**Background**

A purchasing body that serves public hospitals and their central stores is tendering for a follow-me platform trolley. Staff who pick goods now push laden trolleys for kilometres a day. The new trolley follows a person who carries a radio tag, and can also be driven by remote. Tag and charger are supplied with it as separate items. The stores' own technicians will look after it. The maker is a sheet-metal and tube fabricator with a small machine shop, and will not invest in moulds or press tools.

**Goals**

- Carry 100 kg, with a frame good for half as much again.
- Keep up with a brisk walk, 1.5 m/s.
- Drive fully laden on ramps to 4 degrees, and stand on 1 in 12 without power.
- If power or the tag is lost, stop from full speed within 1 m on a level floor.
- Notice a standing person's leg anywhere ahead and at both front corners.
- Do an eight-hour shift, three hours of it travelling, on one charge.
- Have a handle that one person folds without tools, with 40 N at most on the release.

**Constraints**

- 400 trolleys a year.
- At most 700 mm wide and 950 mm long; folded, at most 350 mm high.
- Load surface no higher than 250 mm, with at least 550 x 650 mm flat and clear.
- Grip between 900 and 1,150 mm above the floor. It takes 400 N fore and aft, with less than 5 mm of play each way.
- Turns on the spot within a circle of 1.7 m.
- At most 55 kg empty, so that two people can lift it over a step.
- The front takes a 400 N kick at ankle height.
- Dusty indoor floors that are mopped wet.
- With a flat battery it can be pushed by hand, but it must not drive again until it can hold itself.
- Battery and wheels are changed with ordinary hand tools.
- To be assessed to ISO 3691-4 before it works among staff.

## Design

**What 100 kg on a ramp asks of two wheels**

I allow 50 kg for the trolley, so 150 kg rolls. With 2% rolling resistance a 4 degree ramp takes 150 x 9.81 x (0.070 + 0.020) = 132 N. On 180 mm wheels that is 5.9 N m at each of two. 1.5 m/s is 159 rpm.

A 150 W motor at 3,000 rpm with a 16:1 gearbox would give about 7 N m. But anyone who pushes a dead trolley then has to turn the gears too. I choose bought direct-drive hub motors: 6.5 N m rated, 10 peak, 200 rpm. Two push with 2 x 6.5 / 0.09 = 144 N. A larger wheel would ease obstacles, but a 250 mm one already stands as high as the load surface may be. With 180 mm the deck comes to 220.

Each motor carries a spring-applied 10 N m brake. 1 in 12 takes 122 N, or 5.5 N m a wheel. In a stop the brakes give 222 N and rolling adds 29, so 150 kg slows at 1.7 m/s² and stops in 0.67 m, plus the brake's delay.

**Where the wheels go**

Two driven wheels steer by their difference in speed. With the axle at mid-length the trolley would turn in about 1.05 m, but it would need casters at both ends. Six wheels on a stiff frame leave the driven pair hanging over any dip, unless they are sprung. The brief allows 1.7 m, so I put the axle at the far end, 655 mm from the front face, and two 125 mm swivel casters 525 mm ahead of it. The grip's ends sweep furthest, 753 mm from the axle's middle: a circle of 1.51 m.

The casters lead, and so does the handle, with the stop button nearest the person being followed. A load at mid-deck puts about half the weight on each pair. With the load stacked over one wheel I allow 1,000 N there, 60 mm outboard of its clamp; the 16 mm axle then bends at 60 N m / 350 mm³ = 171 MPa. Each caster is rated for 100 kg.

**A thin deck on a frame**

A plain 6 mm deck plate would be strong enough. It weighs 22.7 kg against 9.5 for 2.5 mm, while the tubes under the thin plate weigh 4.3. The plain plate would therefore add 9 kg and take the trolley to about 59, past the limit. So the deck is 2.5 mm S355 on two rails and three crossmembers of 30 x 30 x 2 tube. With 1,500 N at mid-span each rail sees 750 x 0.525 / 4 = 98 N m, about 63 MPa at its drilled section.

A 2.5 mm skirt closes the sides. It is cut flat in two pieces and rolled at the corners, so no press tool is needed. Folded U-brackets straddle the rails and carry casters and axles down from the deck. An aluminium seat and a steel cap clamp each axle's flats with four M8 screws, so a wheel changes with Allen keys, once the bay is open and its leads are unplugged and cut free of their ties.

**Seeing legs**

A laser scanner on the control box would look over a pallet or a low crate. I hang it head down behind the front skirt instead, looking out 133 mm above the floor through an 11 mm slot that runs round both corners. Four 5 mm bridges hold the strip below the slot. Each hides less than three degrees, about 50 mm at 1 m. Four ultrasonic sensors sit above. A 3 mm rib backs the strip against kicks: 400 N on a 500 mm span is 50 N m, or 128 MPa in the rib alone.

The tag's receiver goes up into the control box, clear of the goods, behind an acrylic window because steel would block it.

**A handle that folds and doesn't rattle**

400 N is about what tips the laden trolley over its casters, so it is a fair load. The grip stands 770 mm above the pivot, which gives 308 N m. A lock under the deck acts only 26 mm from the pivot, so each of two locks holds 5.9 kN, and every 0.1 mm of slack there is 3 mm at the grip. A plain bolt in a coated hole would use up the 5 mm. I use sprung bolts with 9 degree wedges that seat in milled grooves without play; only the running fits remain.

One flat bar inside the crossbar lifts both bolts. The springs take 12.5 N each when lifted, and with the weight that makes about 30 N. As the handle folds, each bolt rides on the round of its pivot pin and stays up. Upright again, it drops past the pin's flat and locks by itself. Bolts, pins and bar are 42CrMo4. The pin sees about 260 MPa, the bolt an estimated 230 beside its keyhole, and the upright 143 N m / 1.87 cm³ = 77 MPa.

The two handle cables leave the deck through glands and enter the uprights by the crossbar. Gland and bush are within 4 mm of the same distance apart upright and folded, so no loop hangs out.

**Under the deck**

Battery (24 V, 20 Ah), servo drive, relay, fuses and controller hang from one bare aluminium chassis, which is also the drive's heat sink. A folded steel cover closes it from below against a sponge seal. Each lead passes through with its plug on and is closed by a slit grommet.

The stop button has two contacts: one feeds the power relay's coil, the other the drive's enable line. Either takes the torque away and drops the brakes. A latching lever on each brake frees its wheel for pushing. A switch on each lever lies in series with the enable line, so the trolley can't drive with a brake latched off.

**Building 400 a year**

Sheet-metal pieces are laser-cut, tubes are sawn, and the few solid pieces are sawn, drilled, milled or turned. Deck and handle are welded in separate jigs. Nylon washers leave each handle foot 1 mm of float to each side, so the two needn't agree closely in pitch. Holes that take nuts or fits are plugged or masked in powder coating. Then come sensors, casters, motors, the wired bay, and last the handle, whose pins slide in by hand and are held by E-clips. The trolley is tested with its wheels raised and the belly cover off.

**Verdicts**

The model that follows still lacks the wet-floor tyres, bolt catches, release lever, safety scanner and remote called for here; all five hold up its release.

- Payload and frame: met by hand sums for the tubes, in S235. At 1.5 times the load the rails see 63 MPa, or one alone 126, and a crossmember 84 with all of it over its middle. Not shown for the axles: 1.5 x 171 = 257 MPa, so the motors' maker must name a steel that bears it.
- Following and remote: receiver and mode switch are drawn, but no remote; it has to be specified, and both ways of driving tested.
- Speed: met; 200 rpm would give 1.9 m/s.
- 4 degree ramp: not shown. 132 of 144 N holds only up to 2.8% rolling resistance, and my 2% is a guess; it must be measured laden, and stronger motors chosen if it is higher. It is not rated to climb 1 in 12, which takes 152 N.
- Standing on 1 in 12: met on a dry floor, 5.5 of 10 N m. With the casters downhill it takes a grip of about 0.2, which the new tyres must also give wet.
- Stop within 1 m: on a dry floor 0.67 m plus delay, to be tested; on a wet one I count it as missed until the tyres are chosen. The driven wheels trail and unload in braking, so they need a grip of about 0.45, which a wet floor may not give. The tyres' rubber must be chosen by laden stops on a mopped floor, and has to manage them from 1.5 m/s within 1 m. Down a 4 degree ramp it takes 1.1 m.
- Legs ahead and at the corners: met in geometry to about 1.4 m with the present scanner, to be worked out again for the safety-rated one and tested; further out a bridge can hide a leg until the trolley moves. Things lower than the beam at 133 mm, such as fork tines, pass under the scan; the new scanner's height must deal with them.
- Shift: about 100 W under way and 10 W standing make 350 of 480 Wh; to be tested.
- Size: met. I enter it as a nominal 600 x 820 x 1,050 mm; over everything it is 615 x 838 x 1,026, and 302 high folded.
- Load surface: met, 220 high, 615 x 754 clear.
- Grip height: met, 1,010 mm.
- Turning circle: met, 1.51 m.
- Mass: met as drawn, though my nominal 45 kg is overrun. The pieces add up to about 50 of 55, and the safety scanner, catches and lever must fit in the rest.
- Grip load: met by hand sums with dry wedges, to be proved on the first handle; missed without catches if grease gets in. The wedges rely on friction to stay down under load, to a coefficient of about 0.07, so grease there is a risk. A catch must hold each bolt down until the bar is pulled, good for 5.9 kN x tan 9° = 0.93 kN with no friction at all; room for it has to be worked out, as the bar has under 2 mm of stroke left to free it.
- Play: estimated under 4 mm, to be tested.
- Folding without tools: met. Release force: 30 N with the grip free, but missed if someone leans on it; 20 N on the grip raises it to an estimated 135 N. That calls for a 4:1 lever, which makes it 34 N over 36 mm of travel, to be measured. A hard pull on it must not bend the bar: in S355 that would yield at 470 N, or 118 N on the lever, so it is tempered 42CrMo4, which takes 1,190 N, or 298 N on the lever. Room for the lever, and what the catches add, have to be worked out.
- Kick: 128 MPa as a steady load; to be tested as a blow.
- Dust and wet mopping: motors are IP54; the bay's seal is to be tested.
- Pushing when flat, and no driving until the brakes are back: met, by the brakes' levers and their switches.
- Hand tools: met, but the battery comes out from below, so the trolley must be raised first.
- ISO 3691-4: missed with the present scanner; to be assessed once that is replaced. The scanner is an ordinary one without a safety rating, and I expect that to be the hard point. A safety-rated one of performance level d must take its place and itself cut both the drive's enable line and the relay's coil, as the stop button does, and that whole chain has to reach level d. It is dearer and larger, so carrier and slot have to be worked out anew.
- 400 a year: no moulds or press tools, save a steel-rule die for the battery's foam pads; the hours per trolley have yet to be set against the shop's.

There is no suspension. On a bad floor one wheel will go light. If it is a driven one, the other alone takes 1.2 m to stop, past the limit. This stays open: the buyer must say how uneven the floors are, and the casters may need a rocking beam.

design.py (build123d, millimetres) builds the pieces and their assembly, and ends with product, the parts list, where each made piece names the folder of its shop programs. Its other words: bodies: what moves as one, the first standing still; joins: how the copies of a body hold; joints: a tree, each at 0 in the pose drawn; after: joints that move first; holds_by: the pair that keeps a setting, or hand, or load; stops: copies that meet at the end of a range; rolls: how it runs on the floor; springs: their two ends; cables: drawn only; order: each copy with the way it comes from, and how far; show: about six seconds of the product at work; along: threaded on before the wire is fixed; in_place: wound, tied or threaded where it sits; carries: the load of its use; yearly: how many are made in a year; spec: the ratings, loads, sizes and flows of such a product; drives: what moves each axis; tools: tool points with their payload. Part 1 of 3:

FILE: design.py
"""Follow-me platform trolley for 100 kg: a welded steel deck on two hub motors and two casters, with a folding handle.

x runs across, y from the handle end (which leads) to the far end, z up from the floor.
"""
import math

from build123d import *


SIDES = (-1, 1)
UP = (Align.CENTER, Align.CENTER, Align.MIN)
DOWN = (Align.CENTER, Align.CENTER, Align.MAX)
CLEAR = {3: 3.4, 4: 4.5, 5: 5.5, 6: 6.6, 8: 9}  # clearance holes, ISO 273
PITCH = {3: 0.5, 4: 0.7, 5: 0.8, 6: 1, 8: 1.25}
LEAD_IN, PRESS = 0.5, 0.02  # chamfer at fits; how much a dowel's hole is reamed under
PANEL_PLAY = 0.4  # of a cut-out round its fitting: the laser's scatter and the powder coat
CLINCH = {3: (4.2, 6.3, 1.5), 4: (5.4, 7.9, 2), 5: (6.4, 8.7, 2), 6: (8.7, 11, 4)}  # hole, body, height

# Deck
DECK_W, DECK_L, DECK_R, DECK_Z = 615, 790, 60, 220
DECK_T, SKIN = 2.5, 2.5  # top plate and skirt
SKIRT_H, DECK_EDGE = 118, 2  # the top edge is rounded all round
UNDER, HEM = DECK_Z - DECK_T, DECK_Z - SKIRT_H
SLOT_Z, SLOT_H, SLOT_END = DECK_Z - 87, 11, 170
BRIDGE_X, BRIDGE_W = (-240, -79, 79, 240), 5
RIB_T, RIB_FRONT, RIB_SIDE, RIB_END = 3, 28, 20, 205  # backs the strip under the slot against knocks
SONAR_X, SONAR_Z = (-227, -82, 82, 227), DECK_Z - 23
SONAR_D, SONAR_BEZEL, SONAR_L = 22, 25, 20
ARCH_R, ARCH_Z = 105, 85
GLAND_X, GLAND_D = 116, {-1: 16, 1: 12}
CHARGE_Z, CHARGE_D = 160, 16  # GX16 socket in the far skirt

# Subframe
TUBE, TUBE_WALL, TUBE_R = 30, 2, 3
POST_X, POST_Y = 190, 21  # centre line of uprights, bolt sockets and rails
SPAN = 2 * POST_X - TUBE
FRAME_Z = UNDER - TUBE
SOCKET_W, SOCKET_L, SOCKET_H = 34, 36, 30
GROOVE_DEPTH, GROOVE_R, GROOVE_LEAD, DRAIN_D = 12, 2, 0.5, 8  # the socket's tapered groove
BOLT_WAY, BOLT_WAY_R, BOLT_WAY_AHEAD = 24, 3, 2  # the hole in the deck above it, and how much further it runs toward the front, where the lifted wedge swings out
RAIL_Y = POST_Y + SOCKET_L / 2
RAIL_L = DECK_L - SKIN - RAIL_Y
CROSS_Y, CROSS_HOLES = (236, 400, 580), (-150, 0, 150)  # a hole without a rivet nut is the tube's vent
RIVET_NUT_D, RIVET_NUT_RIM, RIVET_NUT_L = 7, 1, 12
RIVET_NUT_HOLE = 7.1  # plugged in coating
PAD_T, BRACKET_T, NOTCH_PLAY = 4, 5, 0.4
WELD_NUT_PILOT, WELD_NUT_H = 10.5, 6.5  # DIN 929 M8

# Casters: 125 x 32 on a 105 x 85 plate with holes 80 x 60
CASTER_X, CASTER_Y, CASTER_H, CASTER_TRAIL = 183, 130, 155, 35
CASTER_D, CASTER_W, CASTER_RIM = 125, 32, 88
CASTER_PLATE, CASTER_HOLES = (85, 105, 3), (60, 80)
CASTER_SWING = {-1: -35, 1: -10}  # the way each wheel trails, from +x
FORK_GAP, FORK_T, CASTER_PIN = 40, 3, 10
FORK_TIP, FORK_TIP_R = 11, 4  # each leg ends square, this far round the axle
PAD_W, PAD_L = 88, 130

# Hub motors; their own z points outboard
AXLE_Y, WHEEL_X, WHEEL_D, TYRE_W = 655, 276, 180, 48
AXLE_Z = WHEEL_D / 2
RIM_R, COVER_PCD, COVER_SCREWS = 67, 120, 6
SHELL_IN, SHELL_OUT, COVER_T = -23, 19, 4
AXLE_D, AXLE_FLATS, AXLE_BORE, AXLE_END = 16, 14, 8, -104
TEETH, STATOR_R, YOKE_R, STACK = 27, 51.5, 37, 22
MAGNETS, MAGNET_R, BACK_IRON_R = 30, 52, 55
BACK_IRON_T, BACK_IRON_RELIEF = 4, (1.5, 4)  # steel ring cast into the shell behind the magnets, and the step in it that lets the cover's screws by
INNER_BEARING, OUTER_BEARING = (17, 35, 10, -21), (15, 32, 9, 13)  # 6003 and 6002: bore, outside, width, place
BRAKE_R, BRAKE_BACK, BRAKE_FRONT, BRAKE_LEVER = 45, -55, -28, 88  # spring-applied, between wheel and clamp
BRAKE_DISC_R, BRAKE_DISC_AT, BRAKE_DISC_T, BRAKE_AIR = 40, -35, 3.5, 0.2
LEVER_AT, LEVER_W, LEVER_T = -47, 14, 3  # the brake's hand release, pulled inboard to latch
LEVER_SWITCH, PLUNGER_D, PLUNGER_OUT, SWITCH_EAR_T = (6.4, 20, 10), 2.5, 1, 2  # a sealed V4 microswitch, held closed by the lever while that is home
LEVER_SWITCH_AT = LEVER_AT + LEVER_T + PLUNGER_OUT

# Axle clamps
SEAT_X, SEAT_W, SEAT_L, SEAT_TOP = 196, 40, 92, 122
CLAMP_GAP, CLAMP_HOLES, CAP_T, CAP_L = 0.5, (20, 36), 12, 64  # four M8 at 8 N m squeeze the flats with 20 kN
SEAT_BOTTOM = AXLE_Z - AXLE_FLATS / 2 + CLAMP_GAP
SEAT_SLOT = AXLE_D + 0.1
DOWEL_D, DOWEL_L, DOWEL_Y, DOWEL_OUT = 6, 16, 31, 5
DOWEL_HOLE = DOWEL_D - PRESS
BRACKET_L, BRACKET_WEB, BRACKET_IN = 114, 48, 160

# Scanner and its carrier
CARRIER_X, CARRIER_SCREW_Z = 191, DECK_Z - 56  # the two black screws in the skirt
CARRIER_W, CARRIER_Z, CARRIER_DROP, CARRIER_WEB, CARRIER_TONGUE = 410, 177, 24, 22, (80, 104)
SCANNER_Y, SCANNER_D, SCANNER_BASE, SCANNER_HEAD, SCANNER_HOLES = 70, 70, 27, 25, (40, 40)
SCANNER_WALL, SCANNER_GAP = 1.5, 1.5  # its sealed window, and the room in which the head turns

# Electronics bay
BAY_Y, CHASSIS_W, CHASSIS_L, CHASSIS_T, BULKHEAD_H = (CROSS_Y[0] + CROSS_Y[2]) / 2, 346, 374, 2, 77.5
BAY_TOP = FRAME_Z - RIVET_NUT_RIM
BAY_Z = BAY_TOP - CHASSIS_T  # everything in the bay hangs from this face
THIN = 1.2  # covers, tray and control box
SEAL_FREE, SEAL_FITTED, SEAL_GRIP, SEAL_LIP, SEAL_BAND = 3.6, 2.5, 6, 0.8, 7  # sponge edge seal between chassis and belly cover
BELLY_W, BELLY_L, BELLY_FLANGE = CHASSIS_W + 2 * (SEAL_FITTED + THIN), CHASSIS_L + 2, 26
BELLY_Z = BAY_Z - BULKHEAD_H - SEAL_FITTED - THIN
BATTERY, BATTERY_AT = (130, 200, 70), (-95, 445)
FOAM, FOAM_R, FOAM_FITTED = (120, 170, 5), 5, 3.5
TRAY_PLAY, TRAY_FLANGE, TRAY_LIP, TRAY_HOLES = 0.5, 21, 20, (90, 226)
TRAY_DEPTH = BATTERY[2] + 2 * FOAM_FITTED
DRIVE, DRIVE_AT, DRIVE_FOOT, DRIVE_HOLES, CHOPPER_X = (97, 150, 31), (55, 491), 4, (76, 138), 20
PLUG_AT, PLUG_H, PLUG_HOLES, PLUG_POLES = (82, 362), 16, 19, 16
PLUG_BACK, PLUG_PULL = 57, 18  # from the socket's middle; how far the plug is drawn out to free it
PACK_CABLE, PACK_EXIT_Y, PACK_BEND = 4.5, 485, 20  # the pack's leads hang in a loop of 180 and 205, which lets the plug come right out of the bay
PLUG_DETENT = (-19, 0, 3.5 - PLUG_H)  # the hump over which its sprung contacts click is drawn on the housing
FUSE_AT, FUSE_HOLES, FUSE_TAPS, EAR = (152, 455), 62, {"logic": 6, "charge": 18}, 3
RELAY_AT, RELAY_HOLE = (146, 537), 21
RESISTOR, RESISTOR_AT, RESISTOR_HOLES = (48, 66, 26), (130, 295), (37, 35)
DIODE, DIODE_AT, DIODE_HOLE, TAB_L = (16, 20, 12), (-11, 520), 16, 8
PCB, BOARD_R, STANDOFF_D, STANDOFF_L = 1.6, 3, 4.2, 10
CONTROLLER, CONTROLLER_AT, CONTROLLER_HOLES = (130, 80), (0, 278), [(x, y) for x in (-60, 0, 60) for y in (-35, 35)]
CONTROLLER_Z = BAY_TOP - STANDOFF_L
FRONT_PORTS, PORT_ROW = [17 * k for k in range(-3, 4)], 24  # sonar, tracker, sonar, scanner, sonar, switches, sonar
REAR_PORTS = {"left lever": -28, "right lever": -18, "charger": -8, "drive": 14, "relay": 30, "supply": 46}
GROMMET_HOLE, GROMMET_BORE, GROMMET_D, GROMMET_LIP = 11, 7, 14, 1.5
SENSOR_CABLE, CONTROL_CABLE, MOTOR_CABLE = 3.5, 5, 7
ENTRY_D, MOTOR_ENTRY_D, ENTRY_RIM = 18, 26, 2  # each lead goes through with its plug on, and a slit grommet closes round it
FRONT_ENTRY_X, FRONT_ENTRY_Z = [26 * k for k in range(-3, 4)], 140
MOTOR_ENTRY_X, MOTOR_ENTRY_Z, CHARGE_ENTRY = (35, 75), 164, (-10, 140)
LEVER_ENTRY_X, LEVER_ENTRY_Z = {-1: -37, 1: -11}, 168
TIE_MOUNTS, TIE_DROP = [(-90, 645), (-10, 645)], 8
RAIL_TIE_Y, BAY_TIE = 735, (-18, 440)  # for the lever switches' leads
LOOM_X, LOOM_Y = 80, 345  # the controller's other rear leads pass here, clear of the battery plug's way
FRONT_TIE_X, FRONT_TIE_Y = {"sonar": 60, "handle": 90}, 135  # keep these leads above the scanner

# Handle; heights from the deck
PIVOT_H, PIVOT_D = 20, 10
PIVOT_Z = DECK_Z + PIVOT_H
LUG_T, LUG_W, LUG_PLAY = 4, 30, 0.4
LUG_X = SOCKET_W / 2 + LUG_T / 2
WASHER_T, WASHER_D = 1, 20  # the foot floats 1 to each side between them, so that the two jig-welded frames may differ in pitch
BEND_H, BEND_R, LEAN, LEAN_L = 592, 400, 20, 65  # without the die's dent on the inside of the bend
GRIP_D, GRIP_WALL, GRIP_L, GRIP_CAP, GRIP_SPIGOT, GRIP_EDGE = 32, 1.5, 576, 3, 4, 2
SPIGOT_D = GRIP_D - 2 * GRIP_WALL - 0.3
GRIP_OUT = BEND_R * (1 - math.cos(math.radians(LEAN))) + LEAN_L * math.sin(math.radians(LEAN))
GRIP_H = BEND_H + BEND_R * math.sin(math.radians(LEAN)) + LEAN_L * math.cos(math.radians(LEAN))
COPE_SHORT, BREATHER_D = 7, 4
CROSSBAR_H = 96
TRACK_H, TRACK_W = (33, 68), 6.6  # the slot in which the lock pin runs
OIL_H, OIL_Y, OIL_D = 45, 9, 3  # oil hole for the lock bolt
FOOT_H, FOOT_SPIGOT = 76, (25, 6)  # each upright ends in a solid foot, butt-welded to it and ground flush
FOOT_GAP, FOOT_STOP = 0.5, -2  # the foot clears the deck, so that the bolts take the load both ways; unlocked, it meets it at this angle
FOOT_R = PIVOT_H - FOOT_GAP
CABLE_WAY_H, CABLE_WAY_Y, CABLE_WAY_D, BOX_ENTRY_H = 101, -7, 9, 480
CABLE_PORT, CABLE_PORT_X, PORT_R = (64, 20), 135, 8  # under the crossbar; folded, the cable crosses it aslant and so needs no more length
STRIP_T, STRIP_LAP = 0.8, 1.5  # edging of those ports
FINGER_PORT = (100, 22)  # under the crossbar's middle

# Handle lock; heights from the pivot
# In each foot a sprung bolt drives its wedge into a groove under the deck. One bar in the crossbar lifts both; once the handle
# has left upright, each bolt's keyhole rides on the round of the pivot pin, and it drops past the pin's flat only when the handle is upright again.
# 400 N on the grip puts 5.9 kN on each wedge. The wedges seat without play, and the running fits leave under 4 mm each way at the grip.
# The flanks are steeper than their friction angle, so a wedge doesn't stick in its groove; under load the friction of flank and guide together holds it down to a coefficient of 0.07.
# The bar takes 30 N, or 135 N with 20 N resting on the grip, and yields at 1,190 N. The pins hold the bolts up at 7 of lift and stop them at 9;
# with its slack and its bow at 30 N the bar is then still 2.5 under the crossbar's roof, and 1.8 at 135 N.
BOLT_BORE, BOLT_PLAY, BOLT_LIFT = 20, 0.06, 9
BOLT_D, BOLT_TIP, BOLT_TOP = BOLT_BORE - BOLT_PLAY, -30.5, 28
WEDGE_W, WEDGE_ANGLE, WEDGE_ROOT, WEDGE_LEAD = 15, 9, 4, 1  # width at the socket's top, slope of each flank, root radius, chamfer
WEDGE_AT, WEDGE_SLOPE = -PIVOT_H - DECK_T, math.tan(math.radians(WEDGE_ANGLE))
STEM_D, STEM_TOP, STEM_FLAT_Y, STEM_FLAT_H = 14, 81, -3.5, 60  # the flat lets the cable by
GUIDE_TOP, SPRING_SEAT, SPRING_ROOM_D, STEM_HOLE = 46, 58, 19.6, 14.5  # in the foot
PIVOT_L, PIVOT_PLAY = SOCKET_W + 2 * LUG_T, 0.05  # over both lugs; the pin slides into lugs and foot by hand
PIVOT_SINK, PIVOT_LAND = 12, 0.2  # countersink in the outer lug, and the rim of the pin's flush head in it
PIVOT_HEX, PIVOT_HEX_DEPTH, PIVOT_PILOT, PIVOT_PILOT_DEPTH = 5, 3, 5.1, 4  # by this socket the pin is turned until its flat finds the keyed lug
CLIP_GROOVE, CLIP_D, CLIP_T, CLIP_SLOT = 7, 14, 0.9, 0.95  # E-clip DIN 6799 7
CLIP_PLAY, CLIP_COLLAR = 0.6, 1.5  # the pin's end play, and its length beyond the groove; it stands 3 out of the inner lug
CLIP_AT, PIVOT_TIP = PIVOT_L / 2 + CLIP_PLAY, PIVOT_L / 2 + CLIP_PLAY + CLIP_SLOT + CLIP_COLLAR  # from the foot's middle
PIVOT_FLAT, PIVOT_FLAT_L = 3.5, 23  # the flat in the bolt, from the axis; long enough for the foot's float and the pin's end play
KEY_FLAT, KEY_L, KEY_PLAY = 4, 8, 0.1  # the flat in the keyed lug, from the axis and from the pin's tip
KEYHOLE_D, KEYHOLE_W, KEYHOLE_TOP = PIVOT_D + 0.3, 9, 4
KEYHOLE_Y, KEYHOLE_AT = (KEYHOLE_D - KEYHOLE_W) / 2, (KEYHOLE_D - PIVOT_D) / 2 - BOLT_LIFT
BOLT_HOLD, KEYHOLE_RAMP = 7, 25  # the keyhole's sloping shoulder takes the pin as the wedge rides over the socket's lip, so a bar let go early can't jam the pin's flat
KEYHOLE_NECK = -BOLT_HOLD - (KEYHOLE_D - PIVOT_D + PIVOT_PLAY) / 2 / math.sin(math.radians(KEYHOLE_RAMP))  # upper centre of its wide part
LOCK_PIN_D, LOCK_PIN_L, LOCK_PIN_H = 5, 28, 14  # keeps bolt and spring in the foot until the pivot pin is in
SPRING_D, SPRING_WIRE, SPRING_COILS, SPRING_FREE = 17, 1.1, 8, 48
SPRING_FITTED = SPRING_SEAT - BOLT_TOP
RELEASE, RELEASE_R, RELEASE_L, RELEASE_Y, RELEASE_H = (6, 12), 2, 2 * (POST_X + TUBE / 2 - TUBE_WALL - 1), 2.5, 71  # flat bar on edge, milled from tempered stock, shut in between the uprights' outer walls
EYE_PLAY = 0.25  # all round the bar, in each stem
BAR_WAY_W, BAR_WAY_D, BAR_WAY_IN, BAR_WAY_L = 7, 16, 4, 15  # its way in each upright's inner wall: width, diameter, depth and travel of the keyseat cutter
PLUG_HOLE, PLUG_HEAD, PLUG_GRIP = 14, 17, 0.4  # the bar goes in through the left upright's outer wall

# Control box
BOX_Z, BOX_H, BOX_Y = DECK_Z + 435, 149, POST_Y - TUBE / 2
BOX_TOP = BOX_Z + BOX_H
BOX_DEPTH, BOX_LIP = TUBE - THIN, 16
BOX_GAP, BOX_WELD = 2, (5, 25)  # the gap beside the panel, and the welded ends below and above it
BOX_SCREWS = [(x, z) for x in (-163, 0, 163) for z in (9, BOX_H - 9)]
WINDOW, WINDOW_R, WINDOW_H = (128, 73), 8, 56
WINDOW_T, WINDOW_LAP, WINDOW_PLAY = 3, 8, 0.5
SWITCH_Y, STOP_X, POWER_X, MODE_X = 20.5, 98, 142, -127
PANEL_HOLE, POWER_HOLE, STOP_TRAVEL, STOP_TABS = 16, (19, 13), 4, (8, 6)
POWER_GUARD, ROCKER, ROCKER_FOOT = (25, 19, 12), (17, 11, 10), 3  # the frame round the power switch's red rocker
TRACKER, TRACKER_H, TRACKER_HOLES = (120, 70), 56, [(x, y) for x in (-55, 55) for y in (-30, 30)]
TRACKER_Y = BOX_Y + TUBE - STANDOFF_L
TRACKER_PORTS = {"bus": -11, "mode": 11}
BUMPER_H, BUMPER_D, BUMPER_T = 570, 12, PIVOT_H - TUBE / 2
JUNCTION_X, BOX_TIE_X = 120, 152


def grid(pitches):
    return [(i * pitches[0] / 2, j * pitches[1] / 2) for i in SIDES for j in SIDES]


def around(centre, offsets):
    return [(centre[0] + x, centre[1] + y) for x, y in offsets]


CHASSIS_SCREWS = [(CROSS_HOLES[k], y) for y, used in zip(CROSS_Y, ((0, 2), (1, 2), (0, 2))) for k in used]
BELLY_SCREWS = [(s * POST_X, y) for s in SIDES for y in CROSS_Y]
CASTER_SCREWS = [p for s in SIDES for p in around((s * CASTER_X, CASTER_Y), grid(CASTER_HOLES))]
CLAMP_SCREWS = [p for s in SIDES for p in around((s * SEAT_X, AXLE_Y), grid(CLAMP_HOLES))]
TRAY_SCREWS = around(BATTERY_AT, grid(TRAY_HOLES))
DRIVE_SCREWS = around(DRIVE_AT, grid(DRIVE_HOLES))
FUSE_SCREWS = around(FUSE_AT, [(0, s * FUSE_HOLES / 2) for s in SIDES])
RELAY_SCREWS = around(RELAY_AT, [(0, RELAY_HOLE)])
PLUG_SCREWS = around(PLUG_AT, [(0, s * PLUG_HOLES / 2) for s in SIDES])
RESISTOR_SCREWS = around(RESISTOR_AT, grid(RESISTOR_HOLES)[::3])
DIODE_SCREWS = around(DIODE_AT, [(0, -DIODE_HOLE)])
CONTROLLER_SCREWS = around(CONTROLLER_AT, CONTROLLER_HOLES)
M4_SCREWS = DRIVE_SCREWS + FUSE_SCREWS + RESISTOR_SCREWS + DIODE_SCREWS


# Sketches that several pieces share

def folded(line, t, plane):
    """The section of a sheet of thickness t, folded square along this middle line with an inside radius of t."""
    line = [Vector(p) for p in line]
    ways = [(b - a).normalized() for a, b in zip(line, line[1:])]
    lefts = [Vector(-w.Y, w.X) * (t / 2) for w in ways]
    shifts = [lefts[0], *(a + b for a, b in zip(lefts, lefts[1:])), lefts[-1]]
    with BuildSketch() as section:
        Polygon(*[p - s for p, s in zip(line, shifts)], *[p + s for p, s in zip(line, shifts)][::-1], align=None)
        for p, s, a, b in zip(line[1:], shifts[1:], ways, ways[1:]):
            inward = s * a.cross(b).Z
            fillet(section.vertices().sort_by_distance(p + inward)[0], t)
            fillet(section.vertices().sort_by_distance(p - inward)[0], 2 * t)
    return plane * section.sketch


def square_tube(plane):
    with BuildSketch() as section:
        RectangleRounded(TUBE, TUBE, TUBE_R)
        RectangleRounded(TUBE - 2 * TUBE_WALL, TUBE - 2 * TUBE_WALL, TUBE_R - TUBE_WALL, mode=Mode.SUBTRACT)
    return plane * section.sketch


def skirt_plan(start, end):
    """The skirt seen from above, between two places along the deck."""
    with BuildSketch() as plan:
        with Locations((0, DECK_L / 2)):
            RectangleRounded(DECK_W, DECK_L, DECK_R)
            RectangleRounded(DECK_W - 2 * SKIN, DECK_L - 2 * SKIN, DECK_R - SKIN, mode=Mode.SUBTRACT)
        with Locations((0, (start + end) / 2)):
            Rectangle(2 * DECK_W, end - start, mode=Mode.INTERSECT)
    return plan.sketch


def turned(*corners):
    """The half section of a round piece: (radius, z) or (radius, z, corner radius)."""
    with BuildSketch() as half:
        Polygon(*[c[:2] for c in corners], align=None)
        for c in corners:
            if len(c) > 2:
                fillet(half.vertices().sort_by_distance((c[0], c[1], 0))[0], c[2])
    return Plane.XZ * half.sketch


def hexagon(across, z):
    with BuildSketch() as flats:
        RegularPolygon(across / 2, 6, major_radius=False)
    return Plane.XY.offset(z) * flats.sketch


# The deck weldment

def make_deck_top():
    with BuildPart() as top:
        with BuildSketch():
            with Locations((0, DECK_L / 2)):
                RectangleRounded(DECK_W, DECK_L, DECK_R)
            for s in SIDES:
                with Locations((s * GLAND_X, POST_Y)):
                    Circle((GLAND_D[s] + PANEL_PLAY) / 2, mode=Mode.SUBTRACT)
            with Locations(*[(s * POST_X, POST_Y) for s in SIDES]):
                with Locations((0, -BOLT_WAY_AHEAD / 2)):
                    RectangleRounded(BOLT_WAY, BOLT_WAY + BOLT_WAY_AHEAD, BOLT_WAY_R, mode=Mode.SUBTRACT)
                with GridLocations(2 * LUG_X, 0, 2, 1):
                    Rectangle(LUG_T + LUG_PLAY, LUG_W + LUG_PLAY, mode=Mode.SUBTRACT)
        extrude(amount=DECK_T)
        fillet(top.faces().sort_by(Axis.Z)[-1].outer_wire().edges(), DECK_EDGE)
    return top.part


def make_front_skirt():
    with BuildPart() as skirt:
        extrude(skirt_plan(-1, AXLE_Y), amount=UNDER - HEM, dir=(0, 0, 1))
        with BuildSketch(Plane.XY.offset(SLOT_Z - HEM)):  # the scanner's slot
            Rectangle(2 * DECK_W, 2 * SLOT_END)
            with Locations(*[(x, 0) for x in BRIDGE_X]):
                Rectangle(BRIDGE_W, 4 * SKIN, mode=Mode.SUBTRACT)
        extrude(amount=SLOT_H / 2, both=True, mode=Mode.SUBTRACT)
        with BuildSketch(Plane.XZ):
            with Locations(*[(x, SONAR_Z - HEM) for x in SONAR_X]):
                Circle((SONAR_D + PANEL_PLAY) / 2)
            with Locations(*[(s * CARRIER_X, CARRIER_SCREW_Z - HEM) for s in SIDES]):
                Circle(CLEAR[6] / 2)
        extrude(amount=-SKIN, mode=Mode.SUBTRACT)
        with Locations((0, AXLE_Y, ARCH_Z - HEM)):
            Cylinder(ARCH_R, 2 * DECK_W, rotation=(0, 90, 0), mode=Mode.SUBTRACT)
    return skirt.part


def make_skirt_rib():
    start = (Align.CENTER, Align.MIN)
    with BuildPart() as rib:
        with BuildSketch() as plan:
            with Locations((0, SKIN)):
                RectangleRounded(DECK_W - 2 * SKIN, DECK_L, DECK_R - SKIN, align=start)
            with Locations((0, SKIN + RIB_FRONT)):
                RectangleRounded(DECK_W - 2 * (SKIN + RIB_SIDE), DECK_L, DECK_R - RIB_SIDE, align=start, mode=Mode.SUBTRACT)
            Rectangle(DECK_W, RIB_END, align=start, mode=Mode.INTERSECT)
            fillet(plan.vertices().group_by(Axis.Y)[-1].sort_by(Axis.X)[1:3], RIB_SIDE / 2)
        extrude(amount=RIB_T)
    return rib.part


def arch_round_corner(side):
    """Sections of the wheel arch where it runs on into the rolled corner, each square to the sheet."""
    straight = DECK_L - DECK_R - AXLE_Y
    first, last = math.asin(straight / ARCH_R), math.acos((HEM - SKIN - ARCH_Z) / ARCH_R)
    sections = []
    for k in range(9):
        a = first + (last - first) * k / 8
        turn = (ARCH_R * math.sin(a) - straight) / (DECK_R - SKIN / 2)
        out = Vector(side * math.cos(turn), math.sin(turn), 0)
        foot = Vector(side * (DECK_W / 2 - DECK_R), DECK_L - DECK_R, 0)
        high, low = Vector(0, 0, ARCH_Z - HEM + ARCH_R * math.cos(a)), Vector(0, 0, ARCH_Z - HEM)
        near, far = foot + out * (DECK_R - 2 * SKIN), foot + out * (DECK_R + SKIN)
        sections.append(Face(Wire.make_polygon([near + low, far + low, far + high, near + high])))
    return sections


def make_rear_skirt():
    with BuildPart() as skirt:
        extrude(skirt_plan(AXLE_Y, DECK_L + 1), amount=UNDER - HEM, dir=(0, 0, 1))
        with BuildSketch(Plane.YZ):
            with Locations((AXLE_Y, ARCH_Z - HEM)):
                Circle(ARCH_R)
            Rectangle(2 * (DECK_L - DECK_R), 4 * SKIRT_H, mode=Mode.INTERSECT)
        extrude(amount=DECK_W, both=True, mode=Mode.SUBTRACT)
        for side in SIDES:
            loft(arch_round_corner(side), mode=Mode.SUBTRACT)
        with Locations((0, DECK_L, CHARGE_Z - HEM)):
            Cylinder((CHARGE_D + PANEL_PLAY) / 2, 4 * SKIN, rotation=(90, 0, 0), mode=Mode.SUBTRACT)
    return skirt.part


def make_rail():
    with BuildPart() as rail:
        extrude(square_tube(Plane.XZ), amount=RAIL_L, dir=(0, 1, 0))
        with Locations(*[(0, y - RAIL_Y, -TUBE / 2) for y in CROSS_Y]):
            Cylinder(RIVET_NUT_HOLE / 2, TUBE_WALL, align=UP, mode=Mode.SUBTRACT)
    return rail.part


def make_crossmember():
    with BuildPart() as member:
        extrude(square_tube(Plane.YZ), amount=SPAN / 2, both=True)
        with Locations(*[(x, 0, -TUBE / 2) for x in CROSS_HOLES]):
            Cylinder(RIVET_NUT_HOLE / 2, TUBE_WALL, align=UP, mode=Mode.SUBTRACT)
    return member.part


def make_bolt_socket():
    """The groove runs right across, so that it holds the wedge fore and aft only; the two lugs close its ends."""
    top, floor = WEDGE_W / 2, WEDGE_W / 2 - GROOVE_DEPTH * WEDGE_SLOPE
    flank = [(floor, -GROOVE_DEPTH), (top - GROOVE_LEAD * WEDGE_SLOPE, -GROOVE_LEAD), (top + GROOVE_LEAD * (1 - WEDGE_SLOPE), 0)]
    with BuildPart() as socket:
        Box(SOCKET_W, SOCKET_L, SOCKET_H, align=DOWN)
        with BuildSketch(Plane.YZ) as groove:
            Polygon(*flank, *[(-y, z) for y, z in flank[::-1]], align=None)
            fillet(groove.vertices().group_by(Axis.Y)[0], GROOVE_R)
        extrude(amount=SOCKET_W, both=True, mode=Mode.SUBTRACT)
        Hole(DRAIN_D / 2)
    return socket.part


def lug_outline():
    with BuildSketch() as outline:
        Circle(LUG_W / 2)
        Rectangle(LUG_W, PIVOT_H + DECK_T + SOCKET_H, align=(Align.CENTER, Align.MAX))
    return Plane.YZ * outline.sketch


def make_pivot_lug():
    with BuildPart() as lug:
        extrude(lug_outline(), amount=LUG_T / 2, both=True)
        with Locations(Plane.YZ.offset(LUG_T / 2)):
            CounterSinkHole(PIVOT_D / 2, PIVOT_SINK / 2, counter_sink_angle=90)
    return lug.part


def make_keyed_lug():
    """The inner lug of each pair; its D-shaped hole clocks the pivot pin."""
    with BuildPart() as lug:
        extrude(lug_outline(), amount=LUG_T / 2, both=True)
        with BuildSketch(Plane.YZ):
            Circle(PIVOT_D / 2 + KEY_PLAY)
            with Locations((-KEY_FLAT - KEY_PLAY, 0)):
                Rectangle(PIVOT_D, PIVOT_D, align=(Align.MAX, Align.CENTER), mode=Mode.SUBTRACT)
        extrude(amount=LUG_T, both=True, mode=Mode.SUBTRACT)
    return lug.part


def make_caster_pad():
    high, leg = UNDER - CASTER_H, (PAD_L - PAD_T) / 2
    with BuildPart() as pad:
        extrude(folded([(-leg, high), (-leg, PAD_T / 2), (leg, PAD_T / 2), (leg, high)], PAD_T, Plane.YZ), amount=PAD_W / 2, both=True)
        with Locations((POST_X - CASTER_X, 0, high)):  # notch for the rail
            Box(TUBE + 2 * NOTCH_PLAY, PAD_L, TUBE, align=DOWN, mode=Mode.SUBTRACT)
        with GridLocations(*CASTER_HOLES, 2, 2):
            Cylinder(WELD_NUT_PILOT / 2 + 0.1, PAD_T, align=UP, mode=Mode.SUBTRACT)
    return pad.part


def make_axle_bracket():
    high, leg, edge, inner = UNDER - SEAT_TOP, (BRACKET_L - BRACKET_T) / 2, BRACKET_WEB / 2, BRACKET_IN - SEAT_X
    with BuildPart() as bracket:
        extrude(folded([(-leg, high), (-leg, BRACKET_T / 2), (leg, BRACKET_T / 2), (leg, high)], BRACKET_T, Plane.YZ), amount=-inner, both=True)
        with BuildSketch(Plane.XZ):  # the legs widen toward the rail
            Polygon((-edge, 0), (edge, 0), (edge, high), (inner, high), (inner, high - 1.5 * TUBE), (-edge, 5 * BRACKET_T), align=None)
        extrude(amount=BRACKET_L, both=True, mode=Mode.INTERSECT)
        with Locations((POST_X - SEAT_X, 0, high)):
            Box(TUBE + 2 * NOTCH_PLAY, BRACKET_L, TUBE, align=DOWN, mode=Mode.SUBTRACT)
        with GridLocations(*CLAMP_HOLES, 2, 2):
            Cylinder(WELD_NUT_PILOT / 2 + 0.1, BRACKET_T, align=UP, mode=Mode.SUBTRACT)
        with GridLocations(0, 2 * DOWEL_Y, 1, 2):
            Cylinder(DOWEL_D / 2 + 0.2, BRACKET_T, align=UP, mode=Mode.SUBTRACT)
    return bracket.part


# Axle clamps and the scanner's carrier

def make_axle_seat():
    high = SEAT_TOP - SEAT_BOTTOM
    with BuildPart() as seat:
        Box(SEAT_W, SEAT_L, high, align=UP)
        Box(SEAT_W, SEAT_SLOT, AXLE_FLATS - CLAMP_GAP, align=UP, mode=Mode.SUBTRACT)
        chamfer(seat.edges().group_by(Axis.Z)[0].filter_by(Axis.X).sort_by(Axis.Y)[1:3], LEAD_IN)  # lead-in for the axle
        with Locations((0, 0, high)):
            with GridLocations(*CLAMP_HOLES, 2, 2):
                Hole(CLEAR[8] / 2)
            with GridLocations(0, 2 * DOWEL_Y, 1, 2):
                CounterSinkHole(DOWEL_HOLE / 2, DOWEL_HOLE / 2 + LEAD_IN, counter_sink_angle=90)
    return seat.part


def make_axle_cap():
    with BuildPart() as cap:
        Box(SEAT_W, CAP_L, CAP_T)
        with GridLocations(*CLAMP_HOLES, 2, 2):
            Hole(CLEAR[8] / 2)
    return cap.part


def make_scanner_carrier():
    wide, deep = CARRIER_TONGUE
    with BuildPart() as carrier:
        extrude(folded([(SKIN / 2, -CARRIER_DROP), (SKIN / 2, SKIN / 2), (deep, SKIN / 2)], SKIN, Plane.YZ), amount=CARRIER_W / 2, both=True)
        with BuildSketch() as plan:
            half = [(CARRIER_W / 2, 0), (CARRIER_W / 2, CARRIER_WEB), (wide, CARRIER_WEB), (wide / 2, deep)]
            Polygon(*half, *[(-x, y) for x, y in half[::-1]], align=None)
            fillet([v for v in plan.vertices() if v.Y > 0], 5)
        extrude(amount=2 * CARRIER_DROP, both=True, mode=Mode.INTERSECT)
        with Locations(*around((0, SCANNER_Y - SKIN), grid(SCANNER_HOLES))):
            Cylinder(CLEAR[3] / 2, SKIN, align=UP, mode=Mode.SUBTRACT)
        with Locations(*[(s * CARRIER_X, 0, CARRIER_SCREW_Z - CARRIER_Z) for s in SIDES]):
            Cylinder(CLINCH[6][0] / 2, 2 * SKIN, rotation=(90, 0, 0), mode=Mode.SUBTRACT)
    return carrier.part


# The electronics bay

def make_chassis():
    end, t = (CHASSIS_L - CHASSIS_T) / 2, CHASSIS_T
    holes = [(CLEAR[6], CHASSIS_SCREWS), (CLINCH[5][0], TRAY_SCREWS + RELAY_SCREWS), (CLINCH[4][0], M4_SCREWS), (CLINCH[3][0], PLUG_SCREWS), (STANDOFF_D, CONTROLLER_SCREWS)]
    with BuildPart() as chassis:
        extrude(folded([(-end, -BULKHEAD_H), (-end, t / 2), (end, t / 2), (end, -BULKHEAD_H)], t, Plane.YZ), amount=CHASSIS_W / 2, both=True)
        fillet(chassis.edges().group_by(Axis.Z)[0].filter_by(Axis.Y), 3)
        for d, places in holes:
            with Locations(*around((0, -BAY_Y), places)):
                Cylinder(d / 2, t, align=UP, mode=Mode.SUBTRACT)
        with Locations(*[(x, -end, FRONT_ENTRY_Z - BAY_Z) for x in FRONT_ENTRY_X], (CHARGE_ENTRY[0], end, CHARGE_ENTRY[1] - BAY_Z)):
            Cylinder(ENTRY_D / 2, 2 * t, rotation=(90, 0, 0), mode=Mode.SUBTRACT)
        with Locations(*[(x, end, LEVER_ENTRY_Z - BAY_Z) for x in LEVER_ENTRY_X.values()]):
            Cylinder(ENTRY_D / 2, 2 * t, rotation=(90, 0, 0), mode=Mode.SUBTRACT)
        with Locations(*[(x, end, MOTOR_ENTRY_Z - BAY_Z) for x in MOTOR_ENTRY_X]):
            Cylinder(MOTOR_ENTRY_D / 2, 2 * t, rotation=(90, 0, 0), mode=Mode.SUBTRACT)
    return chassis.part


def make_belly_cover():
    wall, top, tip = (BELLY_W - THIN) / 2, BAY_TOP - BELLY_Z - THIN / 2, BELLY_W / 2 + BELLY_FLANGE
    with BuildPart() as cover:
        extrude(folded([(-tip, top), (-wall, top), (-wall, THIN / 2), (wall, THIN / 2), (wall, top), (tip, top)], THIN, Plane.XZ), amount=BELLY_L / 2, both=True)
        fillet([e for e in cover.edges().filter_by(Axis.Z) if abs(e.center().X) > tip - 1], 4)
        with Locations(*[(x, y - BAY_Y, top) for x, y in BELLY_SCREWS]):
            Cylinder(CLEAR[6] / 2, 2 * THIN, mode=Mode.SUBTRACT)  # M5, with room for the bends' scatter
    return cover.part


def make_edge_seal():
    """One length of push-on seal round the chassis's whole edge; its bulb is drawn solid and unsqueezed."""
    top, high = CHASSIS_T + SEAL_LIP, CHASSIS_T + SEAL_LIP + BULKHEAD_H + SEAL_FREE
    with BuildPart() as seal:
        with Locations((0, 0, top)):
            Box(CHASSIS_W + 2 * SEAL_FREE, CHASSIS_L + 2 * SEAL_LIP, high, align=DOWN)
        fillet(seal.edges().group_by(Axis.Z)[-1].filter_by(Axis.X), 2 * CHASSIS_T + SEAL_LIP)
        fillet(seal.edges().group_by(Axis.Z)[0].filter_by(Axis.Y), 3)
        with Locations((0, 0, CHASSIS_T - SEAL_BAND)):
            Box(2 * CHASSIS_W, CHASSIS_L - 2 * SEAL_BAND, high, align=DOWN, mode=Mode.SUBTRACT)
        with Locations((0, 0, SEAL_GRIP - BULKHEAD_H)):
            Box(CHASSIS_W - 2 * SEAL_GRIP, 2 * CHASSIS_L, high, align=UP, mode=Mode.SUBTRACT)
        add(make_chassis(), mode=Mode.SUBTRACT)
    return seal.part


def make_battery_tray():
    wall, side = (BATTERY[1] + THIN) / 2 + TRAY_PLAY, (BATTERY[0] + THIN) / 2 + TRAY_PLAY
    floor, tip = -TRAY_DEPTH - THIN / 2, wall + THIN / 2 + TRAY_FLANGE
    with BuildPart() as tray:
        extrude(folded([(-tip, -THIN / 2), (-wall, -THIN / 2), (-wall, floor), (wall, floor), (wall, -THIN / 2), (tip, -THIN / 2)], THIN, Plane.YZ), amount=side - 1.5 * THIN, both=True)
        fillet([e for e in tray.edges().filter_by(Axis.Z) if abs(e.center().Y) > tip - 1], 4)
        extrude(folded([(-side, floor + TRAY_LIP), (-side, floor), (side, floor), (side, floor + TRAY_LIP)], THIN, Plane.XZ), amount=FOAM[1] / 2, both=True)
        with GridLocations(*TRAY_HOLES, 2, 2):
            Cylinder(CLEAR[6] / 2, THIN, align=DOWN, mode=Mode.SUBTRACT)  # M5, with room for the bends' scatter
    return tray.part


def make_battery_pad():
    with BuildPart() as pad:
        with BuildSketch():
            RectangleRounded(*FOAM[:2], FOAM_R)
        extrude(amount=FOAM[2])
    return pad.part


def bare_board(size, holes):
    with BuildSketch() as outline:
        RectangleRounded(*size, BOARD_R)
        with Locations(*holes):
            Circle(1.6, mode=Mode.SUBTRACT)
    return outline.sketch


def make_controller_board():
    with BuildPart() as board:
        extrude(bare_board(CONTROLLER, CONTROLLER_HOLES), amount=PCB)
    return board.part


def make_tracking_board():
    with BuildPart() as board:
        extrude(bare_board(TRACKER, TRACKER_HOLES), amount=PCB)
    return board.part


# The handle

def make_handle_foot():
    (spigot, high), bore, guide, seat = FOOT_SPIGOT, BOLT_BORE / 2, PIVOT_H + GUIDE_TOP, PIVOT_H + SPRING_SEAT
    top = FOOT_H + high
    with BuildPart() as foot:
        with BuildSketch(Plane.XY.offset(FOOT_GAP)):
            RectangleRounded(TUBE, TUBE, TUBE_R)
        extrude(amount=FOOT_H - FOOT_GAP)
        revolve(turned((0, FOOT_H), (spigot / 2, FOOT_H), (spigot / 2, top - LEAD_IN), (spigot / 2 - LEAD_IN, top), (0, top)))
        revolve(turned((0, FOOT_GAP), (bore + LEAD_IN, FOOT_GAP), (bore, FOOT_GAP + LEAD_IN), (bore, guide), (SPRING_ROOM_D / 2, guide), (SPRING_ROOM_D / 2, seat),
                       (STEM_HOLE / 2, seat), (STEM_HOLE / 2, top), (0, top)), mode=Mode.SUBTRACT)
        with BuildSketch(Plane.YZ):
            Rectangle(TUBE, PIVOT_H, align=(Align.MIN, Align.MIN))  # the rear edge is rounded, so that it can fold
            with Locations((0, PIVOT_H)):
                Circle(FOOT_R, mode=Mode.SUBTRACT)
            with Locations((0, sum(TRACK_H) / 2)):
                SlotCenterToCenter(TRACK_H[1] - TRACK_H[0], TRACK_W, rotation=90)
            with Locations((OIL_Y, OIL_H)):
                Circle(OIL_D / 2)
        extrude(amount=TUBE, both=True, mode=Mode.SUBTRACT)
        with Locations(*[Location((s * TUBE / 2, 0, PIVOT_H), (0, s * 90, 0)) for s in SIDES]):
            CounterSinkHole(PIVOT_D / 2, PIVOT_D / 2 + LEAD_IN, TUBE / 2, counter_sink_angle=90)
    return foot.part


def make_right_upright():
    with BuildPart() as upright:
        with BuildLine(Plane.YZ) as path:
            Line((0, FOOT_H), (0, BEND_H))
            CenterArc((-BEND_R, BEND_H), BEND_R, 0, LEAN)
            PolarLine((-BEND_R + BEND_R * math.cos(math.radians(LEAN)), BEND_H + BEND_R * math.sin(math.radians(LEAN))), LEAN_L - COPE_SHORT, 90 + LEAN)
        sweep(square_tube(Plane.XY.offset(FOOT_H)), path.wire())
        with Locations((0, -GRIP_OUT, GRIP_H)):
            Cylinder(GRIP_D / 2, 2 * TUBE, rotation=(0, 90, 0), mode=Mode.SUBTRACT)
        with BuildSketch(Plane.YZ):  # cable ways in the inner wall
            with Locations((CABLE_WAY_Y, CABLE_WAY_H)):
                Circle(CABLE_WAY_D / 2)
            with Locations((0, BOX_ENTRY_H)):
                Circle(GROMMET_HOLE / 2)
        extrude(amount=-TUBE, mode=Mode.SUBTRACT)
        with BuildSketch(Plane.XZ.offset(-RELEASE_Y)):  # way of the release bar
            with Locations((BAR_WAY_IN - (TUBE + BAR_WAY_D) / 2, CROSSBAR_H)):
                SlotCenterToCenter(BAR_WAY_L, BAR_WAY_D, rotation=90)
        extrude(amount=BAR_WAY_W / 2, both=True, mode=Mode.SUBTRACT)
    return upright.part


def make_left_upright():
    with BuildPart() as upright:
        add(make_right_upright())
        mirror(about=Plane.YZ, mode=Mode.REPLACE)
        with Locations((-TUBE / 2, RELEASE_Y, PIVOT_H + RELEASE_H)):
            Cylinder(PLUG_HOLE / 2, 3 * TUBE_WALL, rotation=(0, 90, 0), mode=Mode.SUBTRACT)
    return upright.part


def make_grip():
    with BuildPart() as grip:
        with BuildSketch(Plane.YZ):
            Circle(GRIP_D / 2)
            Circle(GRIP_D / 2 - GRIP_WALL, mode=Mode.SUBTRACT)
        extrude(amount=GRIP_L / 2 - GRIP_CAP, both=True)
        with GridLocations(2 * POST_X, 0, 2, 1):  # vents into the uprights
            Cylinder(BREATHER_D / 2, GRIP_D, align=DOWN, mode=Mode.SUBTRACT)
    return grip.part


def make_grip_cap():
    spigot = SPIGOT_D / 2
    with BuildPart() as cap:
        revolve(turned((0, -GRIP_SPIGOT), (spigot - LEAD_IN, -GRIP_SPIGOT), (spigot, LEAD_IN - GRIP_SPIGOT), (spigot, 0), (GRIP_D / 2, 0), (GRIP_D / 2, GRIP_CAP, GRIP_EDGE), (0, GRIP_CAP)))
    return cap.part


def make_crossbar():
    with BuildPart() as bar:
        extrude(square_tube(Plane.YZ), amount=SPAN / 2, both=True)
        with BuildSketch():
            RectangleRounded(*FINGER_PORT, PORT_R)
            with GridLocations(2 * CABLE_PORT_X, 0, 2, 1):
                RectangleRounded(*CABLE_PORT, PORT_R)
        extrude(amount=-TUBE, mode=Mode.SUBTRACT)
    return bar.part


def make_control_box():
    front, back, low, top = THIN / 2, BOX_DEPTH - THIN / 2, THIN / 2, BOX_H - THIN / 2
    with BuildPart() as box:
        extrude(folded([(back, BOX_LIP), (back, low), (front, low), (front, top), (back, top), (back, BOX_H - BOX_LIP)], THIN, Plane.YZ), amount=SPAN / 2, both=True)
        with BuildSketch(Plane.XZ):
            with Locations((0, WINDOW_H)):
                RectangleRounded(*WINDOW, WINDOW_R)
            with Locations(*[(s * SPAN / 2, BOX_WELD[0]) for s in SIDES]):
                Rectangle(2 * BOX_GAP, BOX_H - sum(BOX_WELD), align=(Align.CENTER, Align.MIN))
        extrude(amount=-THIN, mode=Mode.SUBTRACT)
        with BuildSketch(Plane.XY.offset(BOX_H)):
            with Locations(*[(x, SWITCH_Y - BOX_Y) for x in (MODE_X, STOP_X)]):
                Circle((PANEL_HOLE + PANEL_PLAY) / 2)
            with Locations((POWER_X, SWITCH_Y - BOX_Y)):
                Rectangle(POWER_HOLE[0] + PANEL_PLAY, POWER_HOLE[1] + PANEL_PLAY)
        extrude(amount=-THIN, mode=Mode.SUBTRACT)
        with Locations(*[(x, back, z) for x, z in BOX_SCREWS]):
            Cylinder(CLINCH[4][0] / 2, THIN, rotation=(90, 0, 0), mode=Mode.SUBTRACT)
    return box.part


def make_box_cover():
    with BuildPart() as cover:
        with BuildSketch(Plane.XZ):
            RectangleRounded(SPAN - 2, BOX_H, 2, align=(Align.CENTER, Align.MIN))
            with Locations(*BOX_SCREWS):
                Circle(CLEAR[4] / 2, mode=Mode.SUBTRACT)
            with Locations(*around((0, TRACKER_H), TRACKER_HOLES)):
                Circle(STANDOFF_D / 2, mode=Mode.SUBTRACT)
        extrude(amount=-THIN)
    return cover.part


def make_window():
    with BuildPart() as window:
        with BuildSketch():
            RectangleRounded(WINDOW[0] + 2 * WINDOW_LAP, WINDOW[1] + 2 * WINDOW_LAP, WINDOW_R + WINDOW_LAP)
        extrude(amount=THIN - WINDOW_T)
        with BuildSketch():  # this step lies flush in the panel
            RectangleRounded(WINDOW[0] - 2 * WINDOW_PLAY, WINDOW[1] - 2 * WINDOW_PLAY, WINDOW_R - WINDOW_PLAY)
        extrude(amount=THIN)
    return window.part


def make_lock_bolt():
    r, stem, tip = BOLT_D / 2, STEM_D / 2, WEDGE_W / 2 - (WEDGE_AT - BOLT_TIP) * WEDGE_SLOPE
    root = WEDGE_AT + WEDGE_ROOT
    with BuildPart() as bolt:
        revolve(turned((0, BOLT_TIP), (r - WEDGE_LEAD, BOLT_TIP), (r, BOLT_TIP + WEDGE_LEAD), (r, BOLT_TOP - LEAD_IN), (r - LEAD_IN, BOLT_TOP), (stem, BOLT_TOP),
                       (stem, STEM_TOP - LEAD_IN), (stem - LEAD_IN, STEM_TOP), (0, STEM_TOP)))
        with BuildSketch(Plane.YZ) as flanks:
            Polygon((tip - WEDGE_LEAD, BOLT_TIP), (BOLT_BORE, BOLT_TIP), (BOLT_BORE, root), (WEDGE_W / 2 + WEDGE_ROOT * WEDGE_SLOPE, root), (tip + WEDGE_LEAD * WEDGE_SLOPE, BOLT_TIP + WEDGE_LEAD), align=None)
            fillet(flanks.vertices().group_by(Axis.Y)[-1].sort_by(Axis.X)[0], WEDGE_ROOT)
            mirror(about=Plane.YZ)
        extrude(amount=BOLT_D, both=True, mode=Mode.SUBTRACT)
        with BuildSketch(Plane.YZ):
            with Locations((0, (KEYHOLE_AT + KEYHOLE_NECK) / 2)):
                SlotCenterToCenter(KEYHOLE_NECK - KEYHOLE_AT, KEYHOLE_D, rotation=90)
            with Locations((0, KEYHOLE_NECK)):  # the shoulder
                Rectangle(KEYHOLE_D / 2, KEYHOLE_D / 2, rotation=-KEYHOLE_RAMP, align=(Align.MAX, Align.MIN))
            with Locations((KEYHOLE_Y, (KEYHOLE_AT + KEYHOLE_TOP) / 2)):
                SlotCenterToCenter(KEYHOLE_TOP - KEYHOLE_AT, KEYHOLE_W, rotation=90)
            with Locations((0, LOCK_PIN_H)):
                Circle(LOCK_PIN_D / 2)
            with Locations((RELEASE_Y, RELEASE_H)):
                RectangleRounded(RELEASE[0] + 2 * EYE_PLAY, RELEASE[1] + 2 * EYE_PLAY, RELEASE_R + EYE_PLAY)
            with Locations((STEM_FLAT_Y, STEM_FLAT_H)):
                RectangleRounded(STEM_D, STEM_TOP, WEDGE_ROOT, align=(Align.MAX, Align.MIN))
        extrude(amount=BOLT_D, both=True, mode=Mode.SUBTRACT)
    return bolt.part


def make_pivot_pin():
    """A slip fit. Its countersunk head, at +z, lies flush in the outer lug; the flat at its tip lies in the keyed lug, and an E-clip behind that keeps it in."""
    face, r, groove = PIVOT_L / 2, (PIVOT_D - PIVOT_PLAY) / 2, CLIP_GROOVE / 2
    head, floor = PIVOT_SINK / 2 - PIVOT_LAND, face - PIVOT_PILOT_DEPTH
    with BuildPart() as pin:
        revolve(turned((0, -PIVOT_TIP), (r - LEAD_IN, -PIVOT_TIP), (r, LEAD_IN - PIVOT_TIP), (r, -CLIP_AT - CLIP_SLOT), (groove, -CLIP_AT - CLIP_SLOT), (groove, -CLIP_AT), (r, -CLIP_AT),
                       (r, face - PIVOT_SINK / 2 + r), (head, face - PIVOT_LAND), (head, face), (PIVOT_PILOT / 2, face), (PIVOT_PILOT / 2, floor), (0, floor - 0.3 * PIVOT_PILOT)))
        extrude(hexagon(PIVOT_HEX, face), amount=-PIVOT_HEX_DEPTH, mode=Mode.SUBTRACT)
        with BuildSketch(Plane.XZ.offset(PIVOT_FLAT)):
            Rectangle(PIVOT_D, PIVOT_FLAT_L)
        extrude(amount=PIVOT_D, mode=Mode.SUBTRACT)
        with BuildSketch(Plane.XZ.offset(KEY_FLAT)):
            with Locations((0, -PIVOT_TIP)):
                Rectangle(PIVOT_D, 2 * KEY_L)
        extrude(amount=PIVOT_D, mode=Mode.SUBTRACT)
    return pin.part


def make_release_bar():
    with BuildPart() as bar:
        with BuildSketch(Plane.YZ):
            RectangleRounded(*RELEASE, RELEASE_R)
        extrude(amount=RELEASE_L / 2, both=True)
    return bar.part


def make_lock_spring():
    with BuildPart() as spring:
        Cylinder(SPRING_D / 2, SPRING_FITTED, align=UP)
        Cylinder(SPRING_D / 2 - SPRING_WIRE, SPRING_FITTED, align=UP, mode=Mode.SUBTRACT)
    return spring.part

# The hub motor, bought as one unit

def make_motor_axle():
    (bore, _, wide, at), (small, _, short, far) = INNER_BEARING, OUTER_BEARING
    shoulder = SEAT_X + SEAT_W / 2 - WHEEL_X
    with BuildPart() as axle:
        revolve(turned((AXLE_BORE / 2, AXLE_END), (AXLE_D / 2 - 0.5, AXLE_END), (AXLE_D / 2, AXLE_END + 0.5), (AXLE_D / 2, shoulder), (bore / 2, shoulder), (bore / 2, at + wide), (10.5, at + wide),
                       (10.5, far), (small / 2, far), (small / 2, far + short), (0, far + short), (0, 0), (AXLE_BORE / 2, 0)))
        with Locations(*[(s * (AXLE_FLATS + AXLE_D) / 2, 0, shoulder) for s in SIDES]):
            Box(AXLE_D, AXLE_D, shoulder - AXLE_END, align=DOWN, mode=Mode.SUBTRACT)
        with Locations(Location((0, 0, -5), (-90, 0, 0))):  # the leads pass to the windings here
            Cylinder(3, AXLE_D, align=UP, mode=Mode.SUBTRACT)
    return axle.part


def make_motor_stator():
    with BuildPart() as stator:
        with BuildSketch():
            Circle(STATOR_R)
            Circle(STATOR_R - 2, mode=Mode.SUBTRACT)
            with PolarLocations(STATOR_R - 1, TEETH, start_angle=180 / TEETH):
                Rectangle(4, 2, mode=Mode.SUBTRACT)
            with PolarLocations((STATOR_R + YOKE_R) / 2 - 1, TEETH):
                Rectangle(STATOR_R - YOKE_R, 4)
            Circle(YOKE_R)
            Circle(YOKE_R - 5, mode=Mode.SUBTRACT)
        extrude(amount=STACK / 2, both=True)
        with BuildSketch():  # the spider that ties it to the axle
            Circle(YOKE_R - 5)
            Circle(10.5, mode=Mode.SUBTRACT)
            with PolarLocations(22, 4, start_angle=45):
                Circle(6.5, mode=Mode.SUBTRACT)
        extrude(amount=6)
    return stator.part


def make_motor_winding():
    with BuildPart() as winding:
        with BuildSketch(Plane.YZ.offset(YOKE_R)) as coil:
            RectangleRounded(8, STACK + 7, 3)
            Rectangle(4, STACK, mode=Mode.SUBTRACT)
        one = extrude(coil.sketch, amount=11.5, mode=Mode.PRIVATE)
        with PolarLocations(0, TEETH):
            add(one)
        revolve(turned((YOKE_R - 2, STACK / 2), (YOKE_R + 1, STACK / 2), (YOKE_R + 1, STACK / 2 + 3), (YOKE_R - 2, STACK / 2 + 3)))
    return winding.part


def make_motor_hall_board():
    top = STACK / 2 + 3.5
    with BuildPart() as board:
        revolve(turned((YOKE_R, top), (STATOR_R - 3, top), (STATOR_R - 3, top + PCB), (YOKE_R, top + PCB)), revolution_arc=100)
        with PolarLocations(STATOR_R - 6, 3, start_angle=23, angular_range=80):
            with Locations((0, 0, top + PCB)):
                Box(3, 4, 1.5, align=UP)
    return board.part


def make_motor_encoder_reader():
    with BuildPart() as reader:
        with Locations((25, 0, 0)):
            Box(10, 14, 8, align=DOWN)
    return reader.part


def make_motor_encoder_disc():
    face = INNER_BEARING[3] + INNER_BEARING[2]
    with BuildPart() as disc:
        revolve(turned((18, face), (21, face), (21, face + 1), (29, face + 1), (29, face + 2), (18, face + 2)))
    return disc.part


def make_motor_back_iron():
    (deep, long), r, half = BACK_IRON_RELIEF, BACK_IRON_R + BACK_IRON_T, STACK / 2 + 1
    with BuildPart() as ring:
        revolve(turned((BACK_IRON_R, -half), (r, -half), (r, half - long), (r - deep, half - long), (r - deep, half), (BACK_IRON_R, half)))
    return ring.part


def make_motor_shell():
    _, outside, wide, at = INNER_BEARING
    with BuildPart() as shell:
        revolve(turned((14, at - 7), (21, at - 7), (27, SHELL_IN), (RIM_R, SHELL_IN), (RIM_R, SHELL_OUT), (BACK_IRON_R, SHELL_OUT), (BACK_IRON_R, SHELL_IN + 4), (22, SHELL_IN + 4),
                       (22, at + wide), (outside / 2, at + wide), (outside / 2, at), (14, at)))
        add(make_motor_back_iron(), mode=Mode.SUBTRACT)
        with Locations((0, 0, SHELL_OUT)):
            with PolarLocations(COVER_PCD / 2, COVER_SCREWS):
                Hole(2, 10)
    return shell.part


def make_motor_magnets():
    with BuildPart() as magnets:
        with BuildSketch():
            Circle(BACK_IRON_R)
            Circle(MAGNET_R, mode=Mode.SUBTRACT)
            with PolarLocations(MAGNET_R, MAGNETS):
                Rectangle(5, 0.8, mode=Mode.SUBTRACT)
        extrude(amount=STACK / 2 + 1, both=True)
    return magnets.part


def make_motor_cover():
    _, outside, wide, at = OUTER_BEARING
    face = SHELL_OUT + COVER_T
    with BuildPart() as cover:
        revolve(turned((0, at + wide + 1), (13, at + wide + 1), (13, at + wide), (outside / 2, at + wide), (outside / 2, at), (20, at), (22, SHELL_OUT + 2), (46, SHELL_OUT + 2), (50, SHELL_OUT), (RIM_R, SHELL_OUT),
                       (RIM_R, face, 1), (52, face), (45, face + 4, 3), (34, face + 4), (31, face + 2), (19, face + 2), (15, face + 5, 2), (0, face + 5)))
        with Locations((0, 0, face)):
            with PolarLocations(COVER_PCD / 2, COVER_SCREWS):
                CounterBoreHole(2.2, 3.8, 1.5)
    return cover.part


def make_motor_screw():
    with BuildPart() as screw:
        revolve(turned((0, -10), (2, -10), (2, 0), (3.5, 0), (3.5, 2.2, 1.5), (0, 2.2)))
        extrude(hexagon(2.5, 1), amount=2, mode=Mode.SUBTRACT)
    return screw.part


def make_motor_brake():
    """Magnet, springs, armature, pressure plate and latching release lever are drawn in one piece, with the current on and the lever home."""
    bore, near, far = INNER_BEARING[0] / 2, BRAKE_DISC_AT - BRAKE_AIR, BRAKE_DISC_AT + BRAKE_DISC_T + BRAKE_AIR
    with BuildPart() as brake:
        revolve(turned((bore, BRAKE_BACK), (BRAKE_R, BRAKE_BACK, 1), (BRAKE_R, BRAKE_FRONT, 1), (26, BRAKE_FRONT), (26, far), (BRAKE_DISC_R + 1, far), (BRAKE_DISC_R + 1, near), (bore, near)))
        with BuildSketch(Plane.XY.offset(LEVER_AT)):
            with Locations((0, (BRAKE_R + BRAKE_LEVER - 10) / 2)):
                SlotOverall(BRAKE_LEVER - BRAKE_R + 10, LEVER_W, rotation=90)
        extrude(amount=LEVER_T)
        with Locations((0, BRAKE_R + LEVER_SWITCH[1] / 2, LEVER_SWITCH_AT + LEVER_SWITCH[2])):  # the ear that carries the lever switch
            Box(LEVER_W, LEVER_SWITCH[1] + 2 * SWITCH_EAR_T, SWITCH_EAR_T, align=UP)
    return brake.part


def make_lever_switch():
    """Drawn in one piece with its plunger pressed in."""
    with BuildPart() as switch:
        with Locations((0, BRAKE_R + LEVER_SWITCH[1] / 2, LEVER_SWITCH_AT)):
            Box(*LEVER_SWITCH, align=UP)
            with Locations((0, LEVER_SWITCH[1] / 4, 0)):
                Cylinder(PLUNGER_D / 2, PLUNGER_OUT, align=DOWN)
    return switch.part


def make_motor_brake_disc():
    boss, face = INNER_BEARING[3] - 7, BRAKE_DISC_AT + BRAKE_DISC_T
    with BuildPart() as disc:
        revolve(turned((14, BRAKE_DISC_AT), (BRAKE_DISC_R, BRAKE_DISC_AT), (BRAKE_DISC_R, face), (21, face), (21, boss), (14, boss)))
    return disc.part


def make_motor_tyre():
    half, r = TYRE_W / 2, WHEEL_D / 2
    with BuildPart() as tyre:
        revolve(turned((RIM_R, 2 - half), (RIM_R + 3, -half), (r, -half, 7), (r, half, 7), (RIM_R + 3, half), (RIM_R, half - 2)))
    return tyre.part


def bearing_ring(bearing, outer):
    """A ring of a sealed ball bearing; the outer one is drawn solid with its balls and seals."""
    bore, outside, wide, _ = bearing
    split = bore / 2 + 0.16 * (outside - bore)
    if outer:
        return turned((split + 0.05, 0.3), (outside / 2 - 2.5, 0.3), (outside / 2 - 2.5, 0), (outside / 2, 0), (outside / 2, wide), (outside / 2 - 2.5, wide), (outside / 2 - 2.5, wide - 0.3), (split + 0.05, wide - 0.3))
    return turned((bore / 2, 0), (split, 0), (split, wide), (bore / 2, wide))


def make_motor_bearing(bearing, outer):
    with BuildPart() as ring:
        revolve(bearing_ring(bearing, outer))
    return ring.part


def make_motor_seal():
    lip, at = INNER_BEARING[0] / 2, INNER_BEARING[3] - 7
    with BuildPart() as seal:
        revolve(turned((lip + 0.5, at), (14, at), (14, at + 6), (12.5, at + 6), (12.5, at + 1.5), (lip + 1.5, at + 1.5), (lip + 1.5, at + 5), (lip, at + 4)))
    return seal.part
